We want a frame kit for a 5 inch FPV quadcopter, sold from our own web shop to people building their first or second machine. It's the 225 mm class, measured motor to motor across the diagonal. They add their own motors, boards, camera and battery, so we sell the frame and a battery strap. It's a cheap product and price matters a lot. Plan on 10,000 a year. Two returns hurt us: boards burnt because a bare joint touched the frame, and kits with screws missing. So it ships put together, strap included, in a flat box 250 x 200 x 45 mm inside. Keep the lot under 125 g.

It has to take normal 22xx and 23xx motors (four M3 screws on 16 to 19 mm circles), each pulling 15 N. Boards come on the 30.5 mm M3 or 20 mm M2 square pattern. Allow for a two-board stack 18 mm tall with its own grommets and nuts, plus a video transmitter about 10 mm tall on either pattern. The camera is a 19 mm micro with M2 side screws, tilting from 0 to 45 degrees. Batteries run from 35 x 33 mm in section to 38 x 42 mm and 230 g; the biggest pushes with 20 N in a full-throttle climb. The finished aircraft weighs up to 750 g and should survive a hard landing from 500 mm. People will still break arms, so one arm must be replaceable without stripping the rest.

Our shop and its regular suppliers do milling, turning, sheet metal, moulding, 3D printing, casting, routing, die cutting and sewing, and we buy standard hardware from catalogues.

The designer's answer:

## What the brief fixes

A 5 inch propeller sweeps a 127 mm disc, and the motors sit 112.5 mm from the centre. The load cases are:

- 15 N up at each motor;
- 20 N from the battery on the top deck;
- a 500 mm drop at 750 g, which is 0.75 × 9.81 × 0.5 = 3.7 J.

The box limits the height, and burnt boards make insulation a material question.

## Choices that shape the frame

| Question | Chosen | Alternative | Why it loses |
|---|---|---|---|
| Motor layout | 142 mm along, 174.5 mm across | Square, 159 mm each way | Discs reach within 16 mm of the centre line, over a nose 19 mm wide on each side |
| Arms | Four separate arms | One X-shaped plate | One cracked arm means stripping the whole frame |
| Electronics | Two bays, end to end | One tower | 18 + 10 mm of boards and 5.5 mm for the strap make the frame 45 mm high, with no room for the strap in the box |
| Plate stock | Phenolic laminate, glass-epoxy for the arms | Carbon-epoxy, 0/90 | About seven times as stiff as phenolic and nearly three times as stiff as glass-epoxy, but it conducts |
| | | Glass-epoxy throughout | Insulates, but some 50 cm³ of plate gains about 20 g and passes 125 g |

The wide layout leaves 15 mm between front and rear discs, and about 4 mm in plan between a disc and the nose. Phenolic costs stiffness and strength, and the check shows how much. The 3K twill carbon plate stays on file as the stiffer stock.

## Arms that break one at a time

Each arm lies at 60° to the long axis. Its root sits between the bottom plate and a 2.5 mm clamp plate that spans a left and right pair. The clamp reaches to 74.5 mm from the motor axis, where the arm is 10.5 mm wide and 5 mm thick:

- moment: 15 × 74.5 = 1,118 N mm
- stress: 1,118 / (10.5 × 5² / 6) = 26 MPa, against roughly 300 MPa in bending for glass-epoxy and 100 MPa for phenolic

At 2.5 mm thick the arm would still bear the thrust, but a motor would lift eight times as far, about 8 mm instead of 1 mm.

Two M3 screws enter from below. The outer one runs into a press nut in the clamp, the inner one into a standoff. With both out, the arm slides outwards while its partner and the cage hold the clamp. The arm is flat with through holes, so one shape turned over serves all four corners.

## A 25 mm cage with two board bays

Four 25 mm standoffs stand on the bottom plate. Four of 17.5 mm stand on the clamps, whose upper faces lie 7.5 mm higher, so all eight tops are level. The top plate takes flush countersunk screws, because the battery lies on it.

Both board patterns appear twice, at the centre and 61 mm behind it. In the centre, nylon M3 × 22 screws stand 19.5 mm above the plate for the 18 mm stack. Rubber rings hold them there and cushion the lowest board of a short stack; the grommets of an 18 mm stack take the rings' place. The screw tips stay 5.5 mm below the top plate, which is the strap's way through.

The battery rests between standoff rows 70 mm apart. Spread over that span, 20 N gives 20 × 70 / 8 = 175 N mm. About 12 mm of solid width is left between the windows, so the stress is 175 / (12 × 2.5² / 6) = 14 MPa, against phenolic's 100 MPa.

## Camera plates without screws of their own

Two upright plates stand 19.3 mm apart. Each has a tab in a bottom slot and one in a blind pocket in the top plate. They are 25.1 mm high between 25 mm standoffs, so the top screws clamp them. A pivot hole and a curved slot give 45° of tilt.

## Landing and holding the battery

Foam pads 8 mm high stand under the arms. Skid plates under nose and tail reach 1.5 mm and 0.9 mm past the bottom plate, so they meet a low knock before it does.

The strap is 20 mm wide and 250 mm long. It closes fully on 130 to 185 mm round pack and top plate; the brief's packs need about 138 to 162 mm. The hook tape covers 9.6 cm², which at an assumed 8 N/cm² holds about 75 N.

## Materials and processes at 10,000 a year

| Piece | Material | Process | What it asks of the shape |
|---|---|---|---|
| Arm | Glass-epoxy laminate (FR4) | Routed | Rounded inner corners |
| Bottom, top, clamp, camera and skid plates | Phenolic laminate | Routed | Rounded inner corners, reliefs beside square tabs |
| Battery pad | EPDM, 1 mm | Die cut | Flat, self-adhesive |
| Landing pad | EVA foam | Die cut | Plain rounded block |
| Webbing, hook and loop tape | Nylon fabric | Cut, sewn | One common width |
| Buckle | PA6-GF30 | Injection moulded | Parted at mid-thickness, no side cores |
| Nut cap | EPDM | Moulded | Plain open cup, pulled off its core |

Routing needs no tool for each outline, so a changed arm costs a new program. Only the buckle and the nut cap need moulds.

Standoffs, PVC sleeves, screws, press nuts, rubber rings and sewing thread are bought. The short standoff, the sleeves and the nylon stack screw are ordered to length.

## Leads

Motor leads run along the arms and enter the open sides. An 8 mm hole in the tail passes an antenna or battery lead, with a tie slot on each side of it.

## Assembly and service

1. Stand the inner arm screws and skid screws head down in a nest.
2. Drop on the skids, then the bottom plate with its stack screws and rings.
3. Screw on the long standoffs and push sleeves over the tail pair.
4. Drop each arm, with its pad, over its inner screw. Add the clamps with their press nuts, drive the outer screws, fit the short standoffs and their sleeves, and cap the nuts.
5. Stand the camera plates in their slots, lay on the top plate, drive eight screws and stick on the battery pad.
6. Make the strap separately: thread the webbing through the buckle, shut the eye with a bar tack and sew on both tapes.

All frame screws except the stack screws get thread lock. The customer removes the eight top screws to fit boards. The battery pad leaves every head open.

## Check against the brief

| Target | Verdict |
|---|---|
| 225 mm, 5 inch propellers | Met; 15 mm between discs, about 4 mm in plan between a disc and the nose |
| Motors on 16 to 19 mm circles | Met; radial slots |
| 15 N per motor | Met for strength; 26 MPa in the arm, and 33 MPa in the clamp plate beside the press nut (70 N × 7.4 mm on 15 mm of width); across the centre line each pair of arms gives 15 × 87.3 = 1,310 N mm, at most 66 MPa if 19 mm of bottom plate takes it all, against roughly 100 MPa |
| 18 mm stack, separate transmitter | Met with the rubber rings taken off; 19.5 mm of screw, 25 mm clear height |
| 19 mm camera, 0 to 45° | Fits at 19.3 mm; a cap head clears the nose standoff by 0.3 mm at 45°; the camera body's sweep is to be tested |
| Packs to 38 × 42 mm, 20 N | Met; the buckle under a hard 75 N tug is to be tested |
| Under 125 g | Close; about 118 g, which is to be weighed |
| Box 250 × 200 × 45 mm | Met; frame 221 × 180 × 36.5 mm, about 42.5 mm with the strap on top |
| No boards burnt on the frame | Met in both board bays, where all metal is covered; the nose standoffs, about 46 mm from the nearest board, and the screw heads outside the cage stay bare; the caps' grip in a crash is to be tested |
| No missing screws | Met for the frame, shipped assembled; screws for 20 mm boards, the transmitter, the camera and the motors aren't in the kit |
| One arm replaceable | Met; two screws |
| 500 mm landing at 750 g | Not met; the phenolic plates that hold the glass-epoxy arms are too weak when one arm lands first, and probably in a flat landing too |
| Low price | Not costed; suppliers' prices at 10,000 a year, glass-epoxy arms included, are needed before release |

**Landing.** On flat ground the foam crushes only 1.35 mm before the skid screw heads touch, so the body stops hard. Each motor with its propeller, about 40 g, then puts 0.04 × 9.81 × 0.5 = 0.2 J into its arm. In phenolic, at 6 N/mm, that would be about 50 N and 85 MPa, close to the laminate's limit, and a landing on one arm is worse. So the arms are glass-epoxy, which insulates too and is about three times as strong; on their 27 cm³ it adds about 11 g, and it costs more. Being 2.5 times as stiff, they raise the 50 N to about 80 N, which gives 80 × 74.5 / (10.5 × 5² / 6) = 136 MPa, under half their limit.

The phenolic plates that hold them are the weak spot. A landing on one arm pushes it up against the clamp plate, where even 80 N gives 33 × 80 / 15 = 176 MPa, against roughly 100 MPa. In a flat landing the arms bear down on the edge of the bottom plate in much the same way. Glass-epoxy for these plates would add about 6 g and bring the kit to 124 g, so their material, thickness and windows have to be worked out together, which the model doesn't have. Drop tests, also on one arm, come before release; if the arms crack, they move to carbon plate, and the insulation has to be solved again.

**Bare metal.** Bare standoffs, press nuts and steel stack screws would all be within reach of the boards. So soft PVC sleeves cover the six standoffs beside the boards, rubber caps cover the nuts, and the stack screws are nylon. The nylon saves about 5 g, and sleeves and caps add 2 g. The nylon screws' hold in a hard landing and the caps' grip in a crash are to be tested. The nose pair stands outside the camera plates, 68 − 3 − 18.5 = 46.5 mm from a 37 mm board in the centre, and stays bare, as a sleeve would use up the camera screw's 0.3 mm.

**Arm flex.** With a modulus of about 20 GPa, 15 N lifts a motor about 1 mm. With 40 g of motor and propeller, the arm rings near 95 Hz. In phenolic, at 8 GPa, these would be about 2.5 mm and 60 Hz. Even 95 Hz may trouble the flight controller's tuning and is to be tested.

**Thin places.** The countersinks leave 0.6 mm of rim at the top plate's nose and tail. The two rearmost M3 board holes have 1 mm of wall. A nose knock bears on about 4 mm² at each camera plate's foot tab. The drop tests have to cover all three, also nose first: a rim or wall that cracks needs a wider plate, a tab that crushes a thicker one.

**Belly slides.** The skid screw heads stand 1.65 mm below the skids and touch flat ground before them, so a slide wears their sockets. Before release the skids need countersunk screws, and more thickness, as the nylon stack screw heads also reach 0.5 mm below them.

design.py (build123d, millimetres) builds the pieces and their assembly, and ends with product, the parts list, where each made piece names the folder of its shop programs. Its other words: bodies: what moves as one, the first standing still; joins: how the copies of a body hold; joints: a tree, each at 0 in the pose drawn; holds_by: the pair that keeps a setting, or hand, or load; lifted: off the floor for this move; order: each copy with the way it comes from, and how far; show: about six seconds of the product at work; beside: lies by the product; hosted: borne by the machine named in part_of; part_of: the larger machine; in_place: wound, tied or threaded where it sits; carries: the load of its use; yearly: how many are made in a year; spec: the ratings, loads, sizes and flows of such a product; tolerances: datums, sizes and fits that matter, by piece.

FILE: design.py
"""5 inch FPV quadcopter frame kit with its battery strap. The nose points to +x."""

import math

from build123d import *


# Layers, from the floor up
PLATE = 2.5
ARM_THICK = 5
FOOT_HIGH = 8
CAGE_HIGH = 25
PAD_THICK = 1
Z_ARM = FOOT_HIGH
Z_BOTTOM = Z_ARM - PLATE
Z_SKID = Z_BOTTOM - PLATE
Z_CLAMP = Z_ARM + ARM_THICK
Z_DECK = Z_CLAMP + PLATE
Z_TOP = Z_ARM + CAGE_HIGH
Z_PAD = Z_TOP + PLATE

# Holes
M3, M3_PITCH, M3_CORE = 3, 0.5, 2.5
M3_CLEAR = 3.2
M2_CLEAR = 2.1
SINK_D = 6  # DIN 7991 M3 head, 90 degrees
PRESS_NUT_HOLE = 4.2  # the M3 press nut's 4.5 knurl cuts into it

# Screw places, each mirrored across the long axis
TAIL_POST = (-86, 9.5)
ARM_POST = (35, 10)
NOSE_POST = (68, 15.5)
ARM_NUT = (26, 18.7)
STACK_LARGE = 30.5  # standard flight controller pattern, M3
STACK_SMALL = 20  # standard mini stack pattern, M2
REAR_STACK_X = -61

# Outlines are corners (x, y, radius); a half outline is mirrored across y = 0.

# Arm: x runs outward from the motor's axis
WHEELBASE = 225
MOTOR_X = 71
MOTOR_Y = math.sqrt((WHEELBASE / 2) ** 2 - MOTOR_X**2)
ARM_ANGLE = 60
MOTOR_CIRCLES = (16, 19)  # standard 22xx and 23xx motor base, four M3
SHAFT_HOLE = 8
CLAMP_END, SHANK_ROOT = -74.5, 5.3
ARM_HALF = [(-14.2, 4.4, 11), (-8, 11.2, 1.5), (-4.5, 10.4, 2), (-2.2, 8.1, 2), (2.2, 8.1, 2), (4.2, 10.5, 2), (7.6, 11.2, 1.5),
            (10, 8.7, 2), (14.8, 7.7, 30), (22.8, 4.2, 20), (27.8, 0, 2)]
TIP_WINDOW = [(8.9, 0, 1.1), (13, 3.7, 1.1), (22, 0, 1.1)]
# The front left root in the frame's x and y, from the shank to the centre line; the clamp plate follows it
ROOT_POST_SIDE = [(36.2, 16.3, 2), (39.7, 11.8, 3), (35.3, 0, 5)]
ROOT_NUT_SIDE = [(27.7, 22.8, 1.5), (24, 23.2, 2.5), (21.1, 18.6, 3), (28.5, 6.6, 6), (28.5, 0, 0)]
ROOT_GAP = 0.1  # the two roots of a pair butt on the centre line
FOOT_LONG, FOOT_WIDE, FOOT_CORNER, FOOT_AT = 25, 10, 2, -35.5

# Bottom plate
TAIL_END = [(-88.4, 0, 8), (-89.3, 4.5, 2), (-92.6, 7, 1), (-90, 12.3, 1.5)]
BOTTOM_HALF = [*TAIL_END, (-82.6, 13.8, 1), (-80.6, 16.6, 2), (-75.6, 18.4, 1.5), (-69.2, 11.2, 2), (-54.3, 11.8, 2), (-48, 18.2, 2),
               (-35, 18.2, 3), (-27.3, 24.5, 2), (-18.3, 18.9, 3), (-13, 18.9, 3), (-10.5, 17.6, 3), (10.5, 17.6, 3), (13, 18.9, 3),
               (18.3, 18.9, 3), (27.3, 24.5, 2), (38, 16.6, 3), (62.6, 15.5, 1.5), (66, 19.2, 2), (75, 17.6, 12), (81.5, 12.5, 3),
               (81.5, 8, 2), (79, 4.5, 4), (79, 0, 0)]
BOTTOM_MIDDLE_WINDOWS = [[(-84.2, 0, 1.5), (-81.4, 5.3, 1.5), (-71.5, 5.3, 1.5), (-69, 0, 1.5)],
                         [(-7.9, 0, 1.5), (-6, 3.1, 1.5), (6, 3.1, 1.5), (7.9, 0, 1.5)]]
BOTTOM_SIDE_WINDOWS = [[(-69.2, 5.7, 1), (-60.2, 6.4, 1.2), (-58.3, 1.6, 1), (-67.3, 1.8, 1)],
                       [(-57.8, 6.8, 1), (-42.7, 4.9, 1), (-41.1, 1.2, 1), (-56, 1.7, 1)],
                       [(49.3, 11.1, 1.2), (60, 10.4, 1.2), (65.7, 1.8, 1), (55, 2, 1.2)],
                       [(67.2, 8.7, 1), (75.8, 6.3, 1), (77.3, 1.3, 1), (69, 1.3, 1)]]
STACK_WINDOW = [(9.4, 5, 1), (12, 1.6, 1.2), (23.2, 3.5, 1), (19.2, 10, 1.2)]
BOTTOM_SLOTS = [((-3.2, 6.3), (3.2, 6.3), 2.1), ((44.7, 7.5), (48.3, 2.5), 2.6)]  # from, to, width

# Skids; their inner edges lie under the bottom plate
TAIL_SKID_HALF = [(-89, 0, 8), (-89.8, 4.3, 2), (-93.6, 7.3, 1.2), (-90.6, 13.2, 1.5), (-83.4, 14.6, 1.2), (-80.6, 9, 2), (-84.2, 4, 3), (-84.2, 0, 0)]
NOSE_SKID_HALF = [(65.5, 0, 0), (65.5, 7, 3), (60.6, 13, 1.2), (66, 20, 2), (76, 18.2, 14), (83, 12.5, 4), (83, 7.5, 2), (80.5, 4, 4), (80.5, 0, 0)]

# Top plate, and the battery pad that follows its waist
WAIST = [(-43.9, 11.8, 2), (-38.7, 15.7, 1.5), (-31.5, 15, 1.5), (-29, 12.8, 1.5), (-6, 13.1, 4), (-3.5, 13.7, 4), (3.5, 13.7, 4), (6, 13.1, 4)]
TOP_HALF = [(-80.8, 0, 1.5), (-84.2, 5.5, 1.5), (-92.9, 7.1, 0.5), (-90.1, 12.4, 2), (-76.6, 15, 1.5), (-69.6, 9.7, 3), *WAIST,
            (28, 13, 1.5), (30, 14.9, 1.5), (38.4, 16, 1.5), (40.2, 14.9, 2), (59.7, 14.7, 2), (63.4, 19, 3), (72.6, 19.2, 9), (76.5, 13, 1),
            (76.5, 10.3, 0.4), (72.6, 9.6, 8), (67.5, 4, 9), (67.5, 0, 0)]
TAIL_WINDOW = [(-66.3, 0, 2), (-64.5, 4, 1.2), (-42, 6, 1.5), (-38.4, 0, 1.5)]
TRUSS = [[(1.4, 1.3, 1), (11.8, 1.3, 1), (1.4, 10.3, 1)],
         [(6, 9.2, 1), (14.4, 1.9, 1), (24.1, 9.2, 1)],
         [(17.2, 1.3, 1), (35.1, 1.3, 1), (28.1, 9.6, 1)]]
NOSE_VENT = [(38.2, 0, 2), (41.1, 8, 1.2), (43.7, 8, 1.2), (43.7, 0, 0)]
NOSE_WINDOW = [(55.4, 6.2, 0.9), (58.2, 7.9, 1), (67, 6.5, 0.9), (64, 2.5, 1.5), (60.3, 1.7, 1.5)]
LOUVRE_FIRST, LOUVRE_PITCH, LOUVRES, LOUVRE_SIZE, LOUVRE_ANGLE = (47, 11.2), 5.8, 3, (3.5, 2.1), 65
ANTENNA_X, ANTENNA_HOLE, TIE_Y, TIE_SLOT = -74, 8, 6, (3.6, 1.8)
PAD_HALF = [*TAIL_WINDOW[:1:-1], (-59.6, 4.4, 1), (-61, 10.3, 1.5), *WAIST, (25, 13, 2), (27.8, 10, 1), (15.9, 0, 1)]
PAD_HOLE = 6.4

# Camera plate, in the frame's x and z
CAMERA_BAY = 19.3  # for the standard 19 mm micro camera; its screws draw the plates in by the tabs' play
CAMERA_PLATE_Y = (CAMERA_BAY + PLATE) / 2
CAMERA_NIP = 0.05  # sole and shoulder each stand proud of the cage, so that the top screws clamp the plate
Z_SOLE, Z_SHOULDER = Z_ARM - CAMERA_NIP, Z_TOP + CAMERA_NIP
TAB_END_PLAY, TAB_SIDE_PLAY, TAB_LEAD = 0.05, 0.15, 0.3
FOOT_TAB_X, FOOT_TAB_LONG, FOOT_TAB_DEEP = 75.5, 5, 2.2
BEAM_TAB_X, BEAM_TAB_LONG, BEAM_TAB_HIGH = 63.3, 4, 1.4
POCKET_DEEP = 1.7
RELIEF = 1.6  # lets a square tab seat in a routed corner
HORN_X = 76.6
HEEL_X = 66  # behind the plate's centre of mass, so that it stands by itself
CAMERA_PLATE = [(HORN_X, Z_SHOULDER, 0), (HORN_X, Z_PAD + 0.3, 0.4), (83.6, 30.4, 14), (86.6, 23.5, 1.2), (76.3, 18, 1.5), (77.4, 12.4, 8),
                (80.4, 9.6, 1), (80.4, Z_SOLE, 0), (HEEL_X, Z_SOLE, 0), (HEEL_X, 9, 0.5), (70.4, 9.6, 1.5), (69.6, 15, 10), (66.8, 25.1, 1.5),
                (45, 26.8, 2), (42.4, 29.5, 2), (42.4, Z_SHOULDER, 0)]
CAMERA_PIVOT = (75.2, 20.5)  # the micro camera's M2 side screw; an ISO 4762 head clears the nose standoff at full tilt
TILT_RADIUS, TILT_FROM, TILT_RANGE = 4, 90, 45  # curved slot for the camera's second screw

# Bought standoffs; the short one is ordered to length
POST_D, POST_WAIST, KNURL_LONG, POST_TAPER = 6, 5, 4.5, 1
KNURL_TEETH, KNURL_ROWS, KNURL_DEEP = 16, 4, 0.15
LONG_POST, SHORT_POST = CAGE_HIGH, Z_TOP - Z_DECK
THREAD_DEEP, THREAD_LEAD = 8, 0.3

# Bought fasteners
TOP_SCREW, SKID_SCREW, POST_SCREW = 8, 10, 16  # lengths, and the button heads underneath
NUT_SCREW, STACK_SCREW = 12, 22
PRESS_NUT_D, PRESS_NUT_HIGH, PRESS_NUT_MOUTH = 6.3, 2, 4
PRESS_NUT_SHANK = 1.5

# Insulation over the metal beside the boards
CAP_BORE, CAP_DEEP, CAP_WALL = 6, 2.5, 0.8  # stretched over the press nut's flange, and clear of the screw's tip
SLEEVE_BORE, SLEEVE_WALL = 5.8, 0.5  # stretched over the standoff's knurl
SLEEVE_PLAY = 0.3  # shorter than the standoff, which takes the clamping

# Rubber rings keep the stack screws in the plate, and cushion and insulate the lowest board.
# Boards with 8 mm grommets of their own take the rings' place: two and their top nut need 18.4 of the 19.5 mm.
RING_D, RING_HIGH, RING_EDGE = 6, 3, 0.8
RING_BORE = 2.7  # stretched over the M3 screw

# Strap: the standard 20 x 250, which closes fully on 130 to 185 mm round pack and top plate. x runs toward the buckle, from the axis of its eye
STRAP_AT, STRAP_ANGLE = (-28, -177), -36
STRAP_WIDE, TAPE = 20, 1
LOOP_THICK = 0.5  # the backing without its pile
HOOK_LONG, HOOK_THICK = 50, 1.5  # under the tab
STRAP_FOLD, TAB_LONG = -172, 60
FLAP_END, FLAP_GAP, RAMP_ANGLE = -12, 0.05, 60
TACK_X, TACK_LONG, TACK_WIDE, STITCHES, YARN = -7, 18, 2, 18, 0.4
BUCKLE_LONG, BUCKLE_WIDE, BUCKLE_CORNER, BAR, BAR_EDGE, BUCKLE_SLOT = 15, 27, 4.5, 3, 0.9, 21
BAR_FLAT = BAR / 2 - BAR_EDGE
EYE_RADIUS = round(BAR_FLAT * math.sqrt(2) + BAR_EDGE + 0.2, 2)  # the bar's corners turn freely in it
EYE_Z = TAPE + EYE_RADIUS
FOLD_RADIUS = TAPE
BUCKLE_DROOP = math.degrees(math.asin((EYE_Z - BAR / 2) / (BUCKLE_LONG - BAR + BAR_FLAT)))
BUCKLE_SWING = (-150, 183)  # until it lies on the strap, either way


def flipped(corners, x=1, y=1):
    return [(x * c[0], y * c[1], *c[2:]) for c in corners]


def whole(half):
    """A half outline with its mirror image; points on the axis without a radius lie on a straight edge."""
    return [c for c in half if c[1] or c[2]] + flipped([c for c in half[::-1] if c[1]], y=-1)


def pair(place):
    return [place, (place[0], -place[1])]


def four(place):
    return pair(place) + flipped(pair(place), x=-1)


def on_arm(place):
    """A place of the frame in the front left arm's own coordinates."""
    v = Vector(place[0] - MOTOR_X, place[1] - MOTOR_Y).rotate(Axis.Z, -ARM_ANGLE)
    return (v.X, v.Y, *place[2:])


def on_frame(place):
    v = Vector(place[0], place[1]).rotate(Axis.Z, ARM_ANGLE)
    return (v.X + MOTOR_X, v.Y + MOTOR_Y, *place[2:])


def profile(corners):
    """A face from corners (x, y, radius)."""
    turn = sum(a[0] * b[1] - a[1] * b[0] for a, b in zip(corners, corners[1:] + corners[:1]))
    with BuildSketch(mode=Mode.PRIVATE) as sketch:
        Polygon(*[c[:2] for c in (corners if turn > 0 else corners[::-1])], align=None)
        for x, y, radius in corners:
            if radius:
                fillet(sketch.vertices().sort_by_distance((x, y, 0))[0], radius)
    return sketch.sketch


def tab_seat(long):
    """The slot for a camera plate's tab. Its corner reliefs lie in the sides, so that the whole of each end wall takes a knock on the nose."""
    length, width = long + 2 * TAB_END_PLAY, PLATE + 2 * TAB_SIDE_PLAY
    with BuildSketch(mode=Mode.PRIVATE) as sketch:
        Rectangle(length, width)
        with GridLocations(length - RELIEF, width, 2, 2):
            Circle(RELIEF / 2)
    return sketch.sketch


def seat_mouths(face, x):
    """The rims of the two tab seats at x."""
    return [wire for wire in face.inner_wires() if abs(wire.bounding_box().center().X - x) < 0.01]


LONG_POSTS = pair(NOSE_POST) + pair(TAIL_POST)
SHORT_POSTS = four(ARM_POST)
ARM_NUTS = four(ARM_NUT)
STACK_SCREWS = four((STACK_LARGE / 2, STACK_LARGE / 2))


def make_arm():
    """Front left and rear right as drawn; the other two are turned over."""
    post_side = [on_arm((x, y or ROOT_GAP / 2, r if y else 0.5)) for x, y, r in ROOT_POST_SIDE]
    nut_side = [on_arm((x, y or ROOT_GAP / 2, r if y else 0.5)) for x, y, r in ROOT_NUT_SIDE]
    corners = nut_side[::-1] + ARM_HALF + flipped(ARM_HALF[-2::-1], y=-1) + post_side
    with BuildPart() as arm:
        extrude(profile(corners), ARM_THICK)
        with BuildSketch():
            Circle(SHAFT_HOLE / 2)
            with PolarLocations(sum(MOTOR_CIRCLES) / 4, 4, 45):
                SlotCenterToCenter((MOTOR_CIRCLES[1] - MOTOR_CIRCLES[0]) / 2, M3_CLEAR)
            add(profile(whole(TIP_WINDOW)))
            with Locations(on_arm(ARM_POST), on_arm(ARM_NUT)):
                Circle(M3_CLEAR / 2)
        extrude(amount=ARM_THICK, mode=Mode.SUBTRACT)
    return arm.part


def make_clamp_plate():
    end = [on_frame((CLAMP_END, side * SHANK_ROOT, 0.5)) for side in (1, -1)]
    with BuildPart() as clamp:
        extrude(profile(whole(ROOT_NUT_SIDE[::-1] + end + ROOT_POST_SIDE)), PLATE)
        with Locations(*pair(ARM_POST)):
            Hole(M3_CLEAR / 2)
        with Locations(*pair(ARM_NUT)):
            Hole(PRESS_NUT_HOLE / 2)
    return clamp.part


def make_bottom_plate():
    with BuildPart() as plate:
        extrude(profile(whole(BOTTOM_HALF)), PLATE)
        with BuildSketch():
            for window in BOTTOM_MIDDLE_WINDOWS:
                add(profile(whole(window)))
            for side in (1, -1):
                for window in BOTTOM_SIDE_WINDOWS + [STACK_WINDOW, flipped(STACK_WINDOW, x=-1)]:
                    add(profile(flipped(window, y=side)))
                for *ends, width in BOTTOM_SLOTS:
                    a, b = map(Vector, flipped(ends, y=side))
                    SlotCenterPoint((a + b) / 2, b, width)
            seat = tab_seat(FOOT_TAB_LONG)
            with Locations(*pair((FOOT_TAB_X, CAMERA_PLATE_Y))):
                add(seat)
        extrude(amount=PLATE, mode=Mode.SUBTRACT)
        chamfer([edge for rim in seat_mouths(plate.faces().sort_by(Axis.Z)[-1], FOOT_TAB_X) for edge in rim.edges()], TAB_LEAD)
        with Locations(*LONG_POSTS, *SHORT_POSTS, *ARM_NUTS):
            Hole(M3_CLEAR / 2)
        with Locations((0, 0), (REAR_STACK_X, 0)):
            with GridLocations(STACK_LARGE, STACK_LARGE, 2, 2):
                Hole(M3_CLEAR / 2)
            with GridLocations(STACK_SMALL, STACK_SMALL, 2, 2):
                Hole(M2_CLEAR / 2)
    return plate.part


def make_top_plate():
    with BuildPart() as plate:
        extrude(profile(whole(TOP_HALF)), PLATE)
        with BuildSketch():
            add(profile(whole(TAIL_WINDOW)))
            add(profile(whole(NOSE_VENT)))
            with Locations((ANTENNA_X, 0)):
                Circle(ANTENNA_HOLE / 2)
            with Locations(*pair((ANTENNA_X, TIE_Y))):
                SlotOverall(*TIE_SLOT)
            for side in (1, -1):
                for window in TRUSS + [flipped(w, x=-1) for w in TRUSS] + [NOSE_WINDOW]:
                    add(profile(flipped(window, y=side)))
                with Locations(*[(LOUVRE_FIRST[0] + k * LOUVRE_PITCH, side * LOUVRE_FIRST[1]) for k in range(LOUVRES)]):
                    SlotOverall(*LOUVRE_SIZE, rotation=side * LOUVRE_ANGLE)
        extrude(amount=PLATE, mode=Mode.SUBTRACT)
        with BuildSketch():
            seat = tab_seat(BEAM_TAB_LONG)
            with Locations(*pair((BEAM_TAB_X, CAMERA_PLATE_Y))):
                add(seat)
        extrude(amount=POCKET_DEEP, mode=Mode.SUBTRACT)
        chamfer([edge for rim in seat_mouths(plate.faces().sort_by(Axis.Z)[0], BEAM_TAB_X) for edge in rim.edges()], TAB_LEAD)
        with Locations(*[(x, y, PLATE) for x, y in LONG_POSTS + SHORT_POSTS]):
            CounterSinkHole(M3_CLEAR / 2, SINK_D / 2, counter_sink_angle=90)
    return plate.part


def make_camera_plate():
    """Lies flat: its y is the frame's z."""
    tabs = [(FOOT_TAB_X, Z_SOLE, FOOT_TAB_LONG, -FOOT_TAB_DEEP), (BEAM_TAB_X, Z_SHOULDER, BEAM_TAB_LONG, BEAM_TAB_HIGH)]
    with BuildPart() as plate:
        with BuildSketch():
            add(profile(CAMERA_PLATE))
            for x, z, long, high in tabs:
                add(profile([(x - long / 2, z, 0), (x - long / 2, z + high, TAB_LEAD), (x + long / 2, z + high, TAB_LEAD), (x + long / 2, z, 0)]))
                with Locations(*[(x + side * (long / 2 + RELIEF / 2), z) for side in (1, -1)]):
                    Circle(RELIEF / 2, mode=Mode.SUBTRACT)
            with Locations((HORN_X - RELIEF / 2, Z_SHOULDER)):
                Circle(RELIEF / 2, mode=Mode.SUBTRACT)
            SlotArc(Edge.make_circle(TILT_RADIUS, Plane((*CAMERA_PIVOT, 0)), TILT_FROM, TILT_FROM + TILT_RANGE), M2_CLEAR, mode=Mode.SUBTRACT)
        extrude(amount=PLATE)
        with Locations(CAMERA_PIVOT):
            Hole(M2_CLEAR / 2)
    return plate.part


def make_nose_skid():
    with BuildPart() as skid:
        extrude(profile(whole(NOSE_SKID_HALF)), PLATE)
        with BuildSketch():
            for side in (1, -1):
                add(profile(flipped(BOTTOM_SIDE_WINDOWS[-1], y=side)))
        extrude(amount=PLATE, mode=Mode.SUBTRACT)
        with Locations(*pair(NOSE_POST)):
            Hole(M3_CLEAR / 2)
    return skid.part


def make_tail_skid():
    with BuildPart() as skid:
        extrude(profile(whole(TAIL_SKID_HALF)), PLATE)
        with Locations(*pair(TAIL_POST)):
            Hole(M3_CLEAR / 2)
    return skid.part


def standoff(long):
    """Tapped M3 from both ends, with a diamond knurl on each."""
    r, waist = POST_D / 2, POST_WAIST / 2
    root = r - KNURL_DEEP
    end = [(M3_CORE / 2, THREAD_DEEP), (M3 / 2, THREAD_DEEP), (M3 / 2, THREAD_LEAD), (M3 / 2 + THREAD_LEAD, 0), (root - KNURL_DEEP, 0),
           (root, KNURL_DEEP), (root, KNURL_LONG - KNURL_DEEP), (r, KNURL_LONG), (waist, KNURL_LONG + POST_TAPER)]
    row_pitch = (KNURL_LONG - 2 * KNURL_DEEP) / (KNURL_ROWS + 1)
    across, along, sunk = 0.95 * math.pi * root / KNURL_TEETH, 0.95 * row_pitch, 0.05
    with BuildPart(mode=Mode.PRIVATE) as tooth:
        with BuildSketch(Plane.YZ.offset(-sunk)) as diamond:
            Polygon((across, 0), (0, along), (-across, 0), (0, -along), align=None)
        loft([diamond.sketch, Vertex(KNURL_DEEP, 0, 0)])
    with BuildPart() as post:
        with BuildSketch(Plane.XZ):
            Polygon(*end, *[(x, long - z) for x, z in end[::-1]], align=None)
        revolve(axis=Axis.Z)
        for row in range(1, KNURL_ROWS + 1):
            z = KNURL_DEEP + row * row_pitch
            with Locations((0, 0, z), (0, 0, long - z)):
                with PolarLocations(root, KNURL_TEETH, row * 180 / KNURL_TEETH):
                    add(tooth.part)
    return post.part


def make_long_standoff():
    return standoff(LONG_POST)


def make_short_standoff():
    return standoff(SHORT_POST)


def sleeve(post):
    """A soft tube over a standoff of this length."""
    with BuildPart() as tube:
        Cylinder(SLEEVE_BORE / 2 + SLEEVE_WALL, post - SLEEVE_PLAY, align=(Align.CENTER, Align.CENTER, Align.MIN))
        Hole(SLEEVE_BORE / 2)
    return tube.part


def make_long_sleeve():
    return sleeve(LONG_POST)


def make_short_sleeve():
    return sleeve(SHORT_POST)


def make_battery_pad():
    with BuildPart() as pad:
        extrude(profile(whole(PAD_HALF)), PAD_THICK)
        with BuildSketch():
            for side in (1, -1):
                for window in TRUSS[:2] + [flipped(w, x=-1) for w in TRUSS]:
                    add(profile(flipped(window, y=side)))
            with Locations(*flipped(pair(ARM_POST), x=-1)):
                Circle(PAD_HOLE / 2)
        extrude(amount=PAD_THICK, mode=Mode.SUBTRACT)
    return pad.part


def make_landing_pad():
    with BuildPart() as pad:
        with BuildSketch():
            RectangleRounded(FOOT_LONG, FOOT_WIDE, FOOT_CORNER)
        extrude(amount=FOOT_HIGH)
    return pad.part


def flap_ramp():
    """The straight between the eye and the bend that lays the flap down: its length, and the x where the flap begins."""
    a, eye, bend = math.radians(RAMP_ANGLE), EYE_RADIUS + TAPE / 2, FOLD_RADIUS + TAPE / 2
    drop = EYE_Z + eye * math.cos(a) - (1.5 * TAPE + FLAP_GAP) - bend * (1 - math.cos(a))
    long = drop / math.sin(a)
    return long, -(eye + bend) * math.sin(a) - long * math.cos(a)


def make_strap_webbing():
    """Its tab is folded back on it; the other end runs round the buckle's bar, and that flap is sewn down."""
    eye, bend = EYE_RADIUS + TAPE / 2, FOLD_RADIUS + TAPE / 2
    tab_tip = STRAP_FOLD + TAB_LONG
    with BuildPart() as webbing:
        with BuildSketch(Plane.XZ):
            with BuildLine():
                tab = Line((tab_tip, TAPE / 2 + 2 * bend), (STRAP_FOLD, TAPE / 2 + 2 * bend))
                fold = JernArc(tab @ 1, (-1, 0), bend, 180)
                back = Line(fold @ 1, (0, TAPE / 2))
                loop = JernArc(back @ 1, (1, 0), eye, 180 + RAMP_ANGLE)
                ramp = PolarLine(loop @ 1, flap_ramp()[0], 180 + RAMP_ANGLE)
                knee = JernArc(ramp @ 1, ramp % 1, bend, -RAMP_ANGLE)
                Line(knee @ 1, (FLAP_END, (knee @ 1).Y))
            trace(line_width=TAPE)
        extrude(amount=STRAP_WIDE / 2, both=True)
        with BuildSketch(Plane.XY.offset(TAPE + 2 * FOLD_RADIUS)):
            with Locations((tab_tip - STRAP_WIDE / 2, 0)):
                Rectangle(STRAP_WIDE, 2 * STRAP_WIDE, align=(Align.MIN, Align.CENTER))
                Circle(STRAP_WIDE / 2, mode=Mode.SUBTRACT)
        extrude(amount=TAPE, mode=Mode.SUBTRACT)
    return webbing.part


def make_loop_tape():
    # runs on round the fold up to the hook tape, so that the hooks find loop on the largest pack
    bend = FOLD_RADIUS - LOOP_THICK / 2
    with BuildPart() as tape:
        with BuildSketch(Plane.XZ):
            with BuildLine():
                back = Line((FLAP_END - STRAP_FOLD, LOOP_THICK / 2), (0, LOOP_THICK / 2))
                fold = JernArc(back @ 1, (-1, 0), bend, -180)
                Line(fold @ 1, (TAB_LONG - HOOK_LONG, (fold @ 1).Y))
            trace(line_width=LOOP_THICK)
        extrude(amount=STRAP_WIDE / 2, both=True)
    return tape.part


def make_hook_tape():
    # lines the tab and grips the loop tape
    with BuildPart() as tape:
        with BuildSketch():
            Rectangle(HOOK_LONG - STRAP_WIDE / 2, STRAP_WIDE, align=(Align.MIN, Align.CENTER))
            with Locations((HOOK_LONG - STRAP_WIDE / 2, 0)):
                Circle(STRAP_WIDE / 2)
        extrude(amount=HOOK_THICK)
    return tape.part


def make_bar_tack():
    # the zigzag that sews the flap down; only the thread on top is drawn
    pitch = TACK_LONG / STITCHES
    lean = math.degrees(math.atan2(pitch, TACK_WIDE))
    with BuildPart() as tack:
        with BuildSketch():
            for k in range(STITCHES):
                with Locations((0, (k + 0.5) * pitch - TACK_LONG / 2)):
                    SlotCenterToCenter(math.hypot(pitch, TACK_WIDE), YARN, rotation=lean * (-1) ** k)
        extrude(amount=YARN)
    return tack.part


def make_buckle():
    """A closed loop with flat faces and round edges, parted at z = 0; the sewn-in bar lies on the y axis."""
    span = BUCKLE_LONG - BAR
    with BuildPart() as buckle:
        with BuildSketch():
            with Locations((span / 2, 0)):
                RectangleRounded(BUCKLE_LONG, BUCKLE_WIDE, BUCKLE_CORNER)
                RectangleRounded(span - BAR, BUCKLE_SLOT, 0.4, mode=Mode.SUBTRACT)
        extrude(amount=BAR / 2, both=True)
        faces = buckle.faces().sort_by(Axis.Z)
        fillet(faces[0].edges() + faces[-1].edges(), BAR_EDGE)
    return buckle.part


def socket_screw(head, long, top, key, deep):
    """An M3 screw from the (radius, z) edges of its head, with a hexagon socket."""
    with BuildPart() as screw:
        with BuildSketch(Plane.XZ):
            with BuildLine():
                add(head)
                Polyline(head @ 1, (M3 / 2, 0.35 - long), (M3 / 2 - 0.35, -long), (0, -long), (0, top), head @ 0)
            make_face()
        revolve(axis=Axis.Z)
        with BuildSketch(Plane.XY.offset(top)):
            RegularPolygon(key / 2, 6, major_radius=False)
        extrude(amount=-deep, mode=Mode.SUBTRACT)
    return screw.part


def button_screw(long):
    """ISO 7380 M3"""
    head = Wire([Edge.make_three_point_arc((1.3, 1.65), (2.25, 1.12), (2.85, 0.25)), *Wire.make_polygon([(2.85, 0.25), (2.85, 0), (M3 / 2, 0)], close=False).edges()])
    return socket_screw(head, long, 1.65, 2, 1.1)


def make_top_screw():
    """DIN 7991 M3"""
    return socket_screw(Wire.make_polygon([(SINK_D / 2, 0), (M3 / 2, (M3 - SINK_D) / 2)], close=False), TOP_SCREW, 0, 2, 1.2)


def make_skid_screw():
    return button_screw(SKID_SCREW)


def make_inner_arm_screw():
    return button_screw(POST_SCREW)


def make_outer_arm_screw():
    return button_screw(NUT_SCREW)


def make_stack_screw():
    """DIN 912 M3, threaded up to the head"""
    return socket_screw(Wire.make_polygon([(2.5, 3), (2.75, 2.7), (2.75, 0), (M3 / 2, 0)], close=False), STACK_SCREW, 3, 2.5, 1.6)


def make_press_nut():
    with BuildPart() as nut:
        Cylinder(PRESS_NUT_D / 2, PRESS_NUT_HIGH, align=(Align.CENTER, Align.CENTER, Align.MIN))
        chamfer(nut.edges().sort_by(Axis.Z)[-1], 0.2)
        Cylinder(PRESS_NUT_HOLE / 2, PRESS_NUT_SHANK, align=(Align.CENTER, Align.CENTER, Align.MAX))
        with Locations((0, 0, PRESS_NUT_HIGH)):
            CounterSinkHole(M3 / 2, PRESS_NUT_MOUTH / 2, counter_sink_angle=90)
    return nut.part


def make_nut_cap():
    with BuildPart() as cap:
        Cylinder(CAP_BORE / 2 + CAP_WALL, CAP_DEEP + CAP_WALL, align=(Align.CENTER, Align.CENTER, Align.MIN))
        fillet(cap.edges().sort_by(Axis.Z)[-1], CAP_WALL / 2)
        Cylinder(CAP_BORE / 2, CAP_DEEP, align=(Align.CENTER, Align.CENTER, Align.MIN), mode=Mode.SUBTRACT)
    return cap.part


def make_damping_ring():
    with BuildPart() as ring:
        Cylinder(RING_D / 2, RING_HIGH, align=(Align.CENTER, Align.CENTER, Align.MIN))
        fillet(ring.edges().filter_by(GeomType.CIRCLE), RING_EDGE)
        Hole(RING_BORE / 2)
    return ring.part


def arm_place(front, left):
    """The motor's axis at the arm's underside, with x outward along the arm."""
    return Location((front * MOTOR_X, left * MOTOR_Y, Z_ARM), (0, 0, left * (ARM_ANGLE if front > 0 else 180 - ARM_ANGLE)))


CORNERS = four((1, 1))
TURNED_OVER = Location((0, 0, ARM_THICK), (180, 0, 0))
UPWARD = (180, 0, 0)
STRAP = Location((*STRAP_AT, 0), (0, 0, STRAP_ANGLE))

if __name__ == "__main__":
    arm, clamp_plate, camera_plate, landing_pad = make_arm(), make_clamp_plate(), make_camera_plate(), make_landing_pad()
    long_standoff, short_standoff = make_long_standoff(), make_short_standoff()
    top_screw, skid_screw, stack_screw = make_top_screw(), make_skid_screw(), make_stack_screw()
    inner_arm_screw, outer_arm_screw = make_inner_arm_screw(), make_outer_arm_screw()
    press_nut, damping_ring = make_press_nut(), make_damping_ring()
    long_sleeve, short_sleeve, nut_cap = make_long_sleeve(), make_short_sleeve(), make_nut_cap()
    assembly = Compound(children=[
        Location((0, 0, Z_BOTTOM)) * make_bottom_plate(),  # Bottom plate-1
        *[arm_place(a, b) * (Location() if a == b else TURNED_OVER) * arm for a, b in CORNERS],  # Arm
        *[Location((0, 0, Z_CLAMP), (0, 0, turn)) * clamp_plate for turn in (0, 180)],  # Clamp plate
        Location((0, 0, Z_SKID)) * make_nose_skid(),  # Nose skid-1
        Location((0, 0, Z_SKID)) * make_tail_skid(),  # Tail skid-1
        *[Location((0, side * CAMERA_PLATE_Y + PLATE / 2, 0), (90, 0, 0)) * camera_plate for side in (1, -1)],  # Camera plate
        Location((0, 0, Z_TOP)) * make_top_plate(),  # Top plate-1
        *[Location((x, y, Z_ARM)) * long_standoff for x, y in LONG_POSTS],  # Long standoff
        *[Location((x, y, Z_DECK)) * short_standoff for x, y in SHORT_POSTS],  # Short standoff
        *[Location((x, y, Z_ARM)) * long_sleeve for x, y in pair(TAIL_POST)],  # Long sleeve
        *[Location((x, y, Z_DECK)) * short_sleeve for x, y in SHORT_POSTS],  # Short sleeve
        *[Location((x, y, Z_PAD)) * top_screw for x, y in LONG_POSTS + SHORT_POSTS],  # Top screw, thread lock
        *[Location((x, y, Z_SKID), UPWARD) * skid_screw for x, y in LONG_POSTS],  # Skid screw, thread lock
        *[Location((x, y, Z_BOTTOM), UPWARD) * inner_arm_screw for x, y in SHORT_POSTS],  # Inner arm screw, thread lock
        *[Location((x, y, Z_BOTTOM), UPWARD) * outer_arm_screw for x, y in ARM_NUTS],  # Outer arm screw, thread lock
        *[Location((x, y, Z_DECK)) * press_nut for x, y in ARM_NUTS],  # Press nut
        *[Location((x, y, Z_DECK)) * nut_cap for x, y in ARM_NUTS],  # Nut cap
        *[Location((x, y, Z_BOTTOM), UPWARD) * stack_screw for x, y in STACK_SCREWS],  # Stack screw
        *[Location((x, y, Z_ARM)) * damping_ring for x, y in STACK_SCREWS],  # Damping ring
        Location((0, 0, Z_PAD)) * make_battery_pad(),  # Battery pad-1
        *[arm_place(a, b) * Location((FOOT_AT, 0, -FOOT_HIGH)) * landing_pad for a, b in CORNERS],  # Landing pad
        STRAP * make_strap_webbing(),  # Strap webbing-1
        STRAP * Location((STRAP_FOLD, 0, TAPE)) * make_loop_tape(),  # Loop tape-1
        STRAP * Location((STRAP_FOLD + TAB_LONG - HOOK_LONG, 0, TAPE + LOOP_THICK)) * make_hook_tape(),  # Hook tape-1
        STRAP * Location((TACK_X, 0, 2 * TAPE + FLAP_GAP)) * make_bar_tack(),  # Bar tack-1
        STRAP * Location((0, 0, EYE_Z), (0, BUCKLE_DROOP, 0)) * make_buckle(),  # Buckle-1
    ])

PLATE_STOCK = "3K twill carbon-epoxy plate, 0/90 lay-up"
LAMINATE = "phenolic laminate"
ARM_LAMINATE = "FR4 laminate"  # glass-epoxy
CARBON = {"material": LAMINATE, "finish": "#3c3c3e plastic"}
GOLD = "#e6d9a0 steel"
UP, DOWN = [0, 0, 1], [0, 0, -1]


def put(piece, numbers, way, travel):
    return {"put": [f"{piece}-{n}" for n in numbers], "from": way, "travel": travel}


def bought_standoff(long):
    return {"bought": f"knurled aluminium standoff M3 x {long:g}, female both ends, grey anodised", "material": "aluminium 6061-T6", "finish": "#74767c aluminium",
            "threads": [{"male": False, "d": M3, "pitch": M3_PITCH, "from": [0, 0, a], "to": [0, 0, b]} for a, b in ((0, THREAD_DEEP), (long, long - THREAD_DEEP))]}


def bought_sleeve(post):
    return {"bought": f"soft PVC insulating sleeve for {POST_D} mm, wall {SLEEVE_WALL}, cut to {post - SLEEVE_PLAY:g}", "material": "PVC", "finish": "black plastic"}


def arm_pair(name, clamp, numbers):
    """Each arm drops over its inner screw and stands on its pad; the clamp follows on the same two screws, and the pair is made fast."""
    steps = []
    for n in numbers:
        steps += [{"group": f"arm {n}", "steps": [{"put": [f"Arm-{n}"]}, put("Landing pad", [n], DOWN, 10)]}, {"put": [f"@arm {n}"], "from": UP, "travel": 25}]
    return [*steps, {"group": name, "steps": [{"put": [f"Clamp plate-{clamp}"]}, put("Press nut", numbers, UP, 5)]}, {"put": [f"@{name}"], "from": UP, "travel": 20},
            put("Outer arm screw, thread lock", numbers, DOWN, 15), put("Short standoff", numbers, UP, 15),
            put("Short sleeve", numbers, UP, 20), put("Nut cap", numbers, UP, 5)]


ALL = (1, 2, 3, 4)
THRUST = 15  # newtons from each of the buyer's motors
BATTERY_LOAD = 20  # a 230 g pack in a full-throttle climb
EYE_AXIS = list(Vector(0, -1, 0).rotate(Axis.Z, STRAP_ANGLE))

# The kit is sold without motors, boards, cables or battery, so it has no drives.
product = {
    "name": "5 inch FPV quadcopter frame kit, 225 mm",
    "yearly": 10000,
    "part_of": "FPV quadcopter",
    "pieces": {
        "Bottom plate": {"folder": "bottom_plate", **CARBON},
        "Arm": {"folder": "arm", **CARBON, "material": ARM_LAMINATE},
        "Clamp plate": {"folder": "clamp_plate", **CARBON},
        "Nose skid": {"folder": "nose_skid", **CARBON},
        "Tail skid": {"folder": "tail_skid", **CARBON},
        "Camera plate": {"folder": "camera_plate", **CARBON},
        "Top plate": {"folder": "top_plate", **CARBON},
        "Long standoff": bought_standoff(LONG_POST),
        "Short standoff": bought_standoff(SHORT_POST),
        "Long sleeve": bought_sleeve(LONG_POST),
        "Short sleeve": bought_sleeve(SHORT_POST),
        "Nut cap": {"folder": "nut_cap", "material": "rubber EPDM", "finish": "#2f2f33 rubber"},
        "Battery pad": {"folder": "battery_pad", "material": "rubber EPDM", "finish": "#2f2f33 rubber"},
        "Landing pad": {"folder": "landing_pad", "material": "foam", "finish": "#1e1e1e foam"},  # closed-cell EVA
        "Strap webbing": {"folder": "strap_webbing", "material": "fabric", "finish": "#222024 fabric"},  # nylon, as are both tapes
        "Loop tape": {"folder": "loop_tape", "material": "fabric", "finish": "#08080a fabric"},
        "Hook tape": {"folder": "hook_tape", "material": "fabric", "finish": "#08080a fabric"},
        "Bar tack": {"bought": "bonded nylon sewing thread, Tex 70", "material": "fabric", "finish": "#38363c fabric"},
        "Buckle": {"folder": "buckle", "material": "PA6-GF30", "finish": "black plastic"},
        "Top screw, thread lock": {"bought": f"countersunk socket screw DIN 7991 M3x{TOP_SCREW}", "material": "steel", "finish": GOLD,
                      "threads": [{"male": True, "d": M3, "pitch": M3_PITCH, "from": [0, 0, (M3 - SINK_D) / 2], "to": [0, 0, -TOP_SCREW]}]},
        "Skid screw, thread lock": {"bought": f"ISO7380 M3x{SKID_SCREW}", "finish": GOLD},
        "Inner arm screw, thread lock": {"bought": f"ISO7380 M3x{POST_SCREW}", "finish": GOLD},
        "Outer arm screw, thread lock": {"bought": f"ISO7380 M3x{NUT_SCREW}", "finish": GOLD},
        "Press nut": {"bought": f"knurled broaching press nut M3 for laminates, flange {PRESS_NUT_D} x {PRESS_NUT_HIGH}", "material": "steel", "finish": "zinc steel",
                      "threads": [{"male": False, "d": M3, "pitch": M3_PITCH, "from": [0, 0, PRESS_NUT_HIGH], "to": [0, 0, -PRESS_NUT_SHANK]}]},
        "Stack screw": {"bought": f"fully threaded nylon socket cap screw DIN 912 M3x{STACK_SCREW}", "material": "PA66", "finish": "black plastic",
                        "hosted": True,  # its free end goes through the aircraft's boards, into the nut that comes with them
                        "threads": [{"male": True, "d": M3, "pitch": M3_PITCH, "from": [0, 0, 0], "to": [0, 0, -STACK_SCREW]}]},
        "Damping ring": {"bought": f"rubber damping ring for M3, {RING_D} x {RING_HIGH}", "material": "rubber NBR", "finish": "#1e1e1e rubber"},
    },
    "bodies": {"frame": ["Bottom plate-1"], "buckle": ["Buckle-1"]},
    "joins": [
        *[[f"Press nut-{n}", f"Clamp plate-{(n + 1) // 2}", "press"] for n in ALL],
        *[[f"Damping ring-{n}", f"Stack screw-{n}", "press"] for n in ALL],
        *[[f"Nut cap-{n}", f"Press nut-{n}", "press"] for n in ALL],
        *[[f"Short sleeve-{n}", f"Short standoff-{n}", "press"] for n in ALL],
        *[[f"Long sleeve-{n}", f"Long standoff-{n + 2}", "press"] for n in (1, 2)],  # the tail pair
        *[[f"Landing pad-{n}", f"Arm-{n}", "glue"] for n in ALL],  # self-adhesive, as is the battery pad
        ["Battery pad-1", "Top plate-1", "glue"],
        ["Loop tape-1", "Strap webbing-1", "sew"],
        ["Bar tack-1", "Strap webbing-1", "sew"],
        ["Hook tape-1", "Strap webbing-1", "sew"],
    ],
    "joints": [{"name": "buckle", "type": "hinge", "on": "frame", "moves": "buckle", "at": [*STRAP_AT, EYE_Z], "axis": EYE_AXIS,
                "range": list(BUCKLE_SWING), "holds_by": "hand", "lifted": True}],
    "beside": ["Strap webbing-1", "Loop tape-1", "Hook tape-1", "Bar tack-1", "Buckle-1"],
    # The first eight screws stand head down in a nest, which has a driver hole under each and a pocket for each landing pad.
    # They are the pilots for skids, bottom plate, arms and clamps, which all come from above.
    "order": [
        {"put": [f"{screw} screw, thread lock-{n}" for screw in ("Inner arm", "Skid") for n in ALL]},
        put("Nose skid", [1], UP, 15),
        put("Tail skid", [1], UP, 15),
        {"group": "floor", "steps": [{"put": ["Bottom plate-1"]},
                                     *[step for n in ALL for step in (put("Stack screw", [n], DOWN, 25), put("Damping ring", [n], UP, 22))]]},
        {"put": ["@floor"], "from": UP, "travel": 25},
        put("Long standoff", ALL, UP, 15),
        put("Long sleeve", (1, 2), UP, 30),
        *arm_pair("front clamp", 1, (1, 2)),
        *arm_pair("rear clamp", 2, (3, 4)),
        put("Camera plate", (1, 2), UP, 30),
        put("Top plate", [1], UP, 10),
        put("Top screw, thread lock", range(1, 9), UP, 10),
        put("Battery pad", [1], UP, 10),
        put("Buckle", [1], UP, 10),
        {"put": ["Strap webbing-1"], "in_place": "threaded"},
        {"put": ["Bar tack-1"], "in_place": "threaded"},
        put("Hook tape", [1], EYE_AXIS, 25),
        put("Loop tape", [1], EYE_AXIS, 25),
    ],
    "show": [{"move": {"buckle": 180}, "seconds": 3}, {"move": {"buckle": 0}, "seconds": 3}],
    # With standoffs good to 0.05, the camera plates are always clamped.
    "tolerances": {"Camera plate": {"datums": [[NOSE_POST[0], Z_SOLE, PLATE / 2]], "features": [{"at": [NOSE_POST[0], Z_SHOULDER, PLATE / 2], "place": 0.04}]}},
    "carries": [{"on": ["Battery pad-1"], "newtons": BATTERY_LOAD}],
    "spec": {
        "grams": 118,
        "drop_mm": 500,  # a hard landing
        "loads": [{"on": f"Arm-{n}", "newtons": THRUST, "way": UP, "at": [a * MOTOR_X, b * MOTOR_Y, Z_CLAMP]} for n, (a, b) in enumerate(CORNERS, 1)],
        "mates": [["Bottom plate-1", f"holes {STACK_LARGE}"], ["Bottom plate-1", f"holes {STACK_SMALL}"]],
    },
}
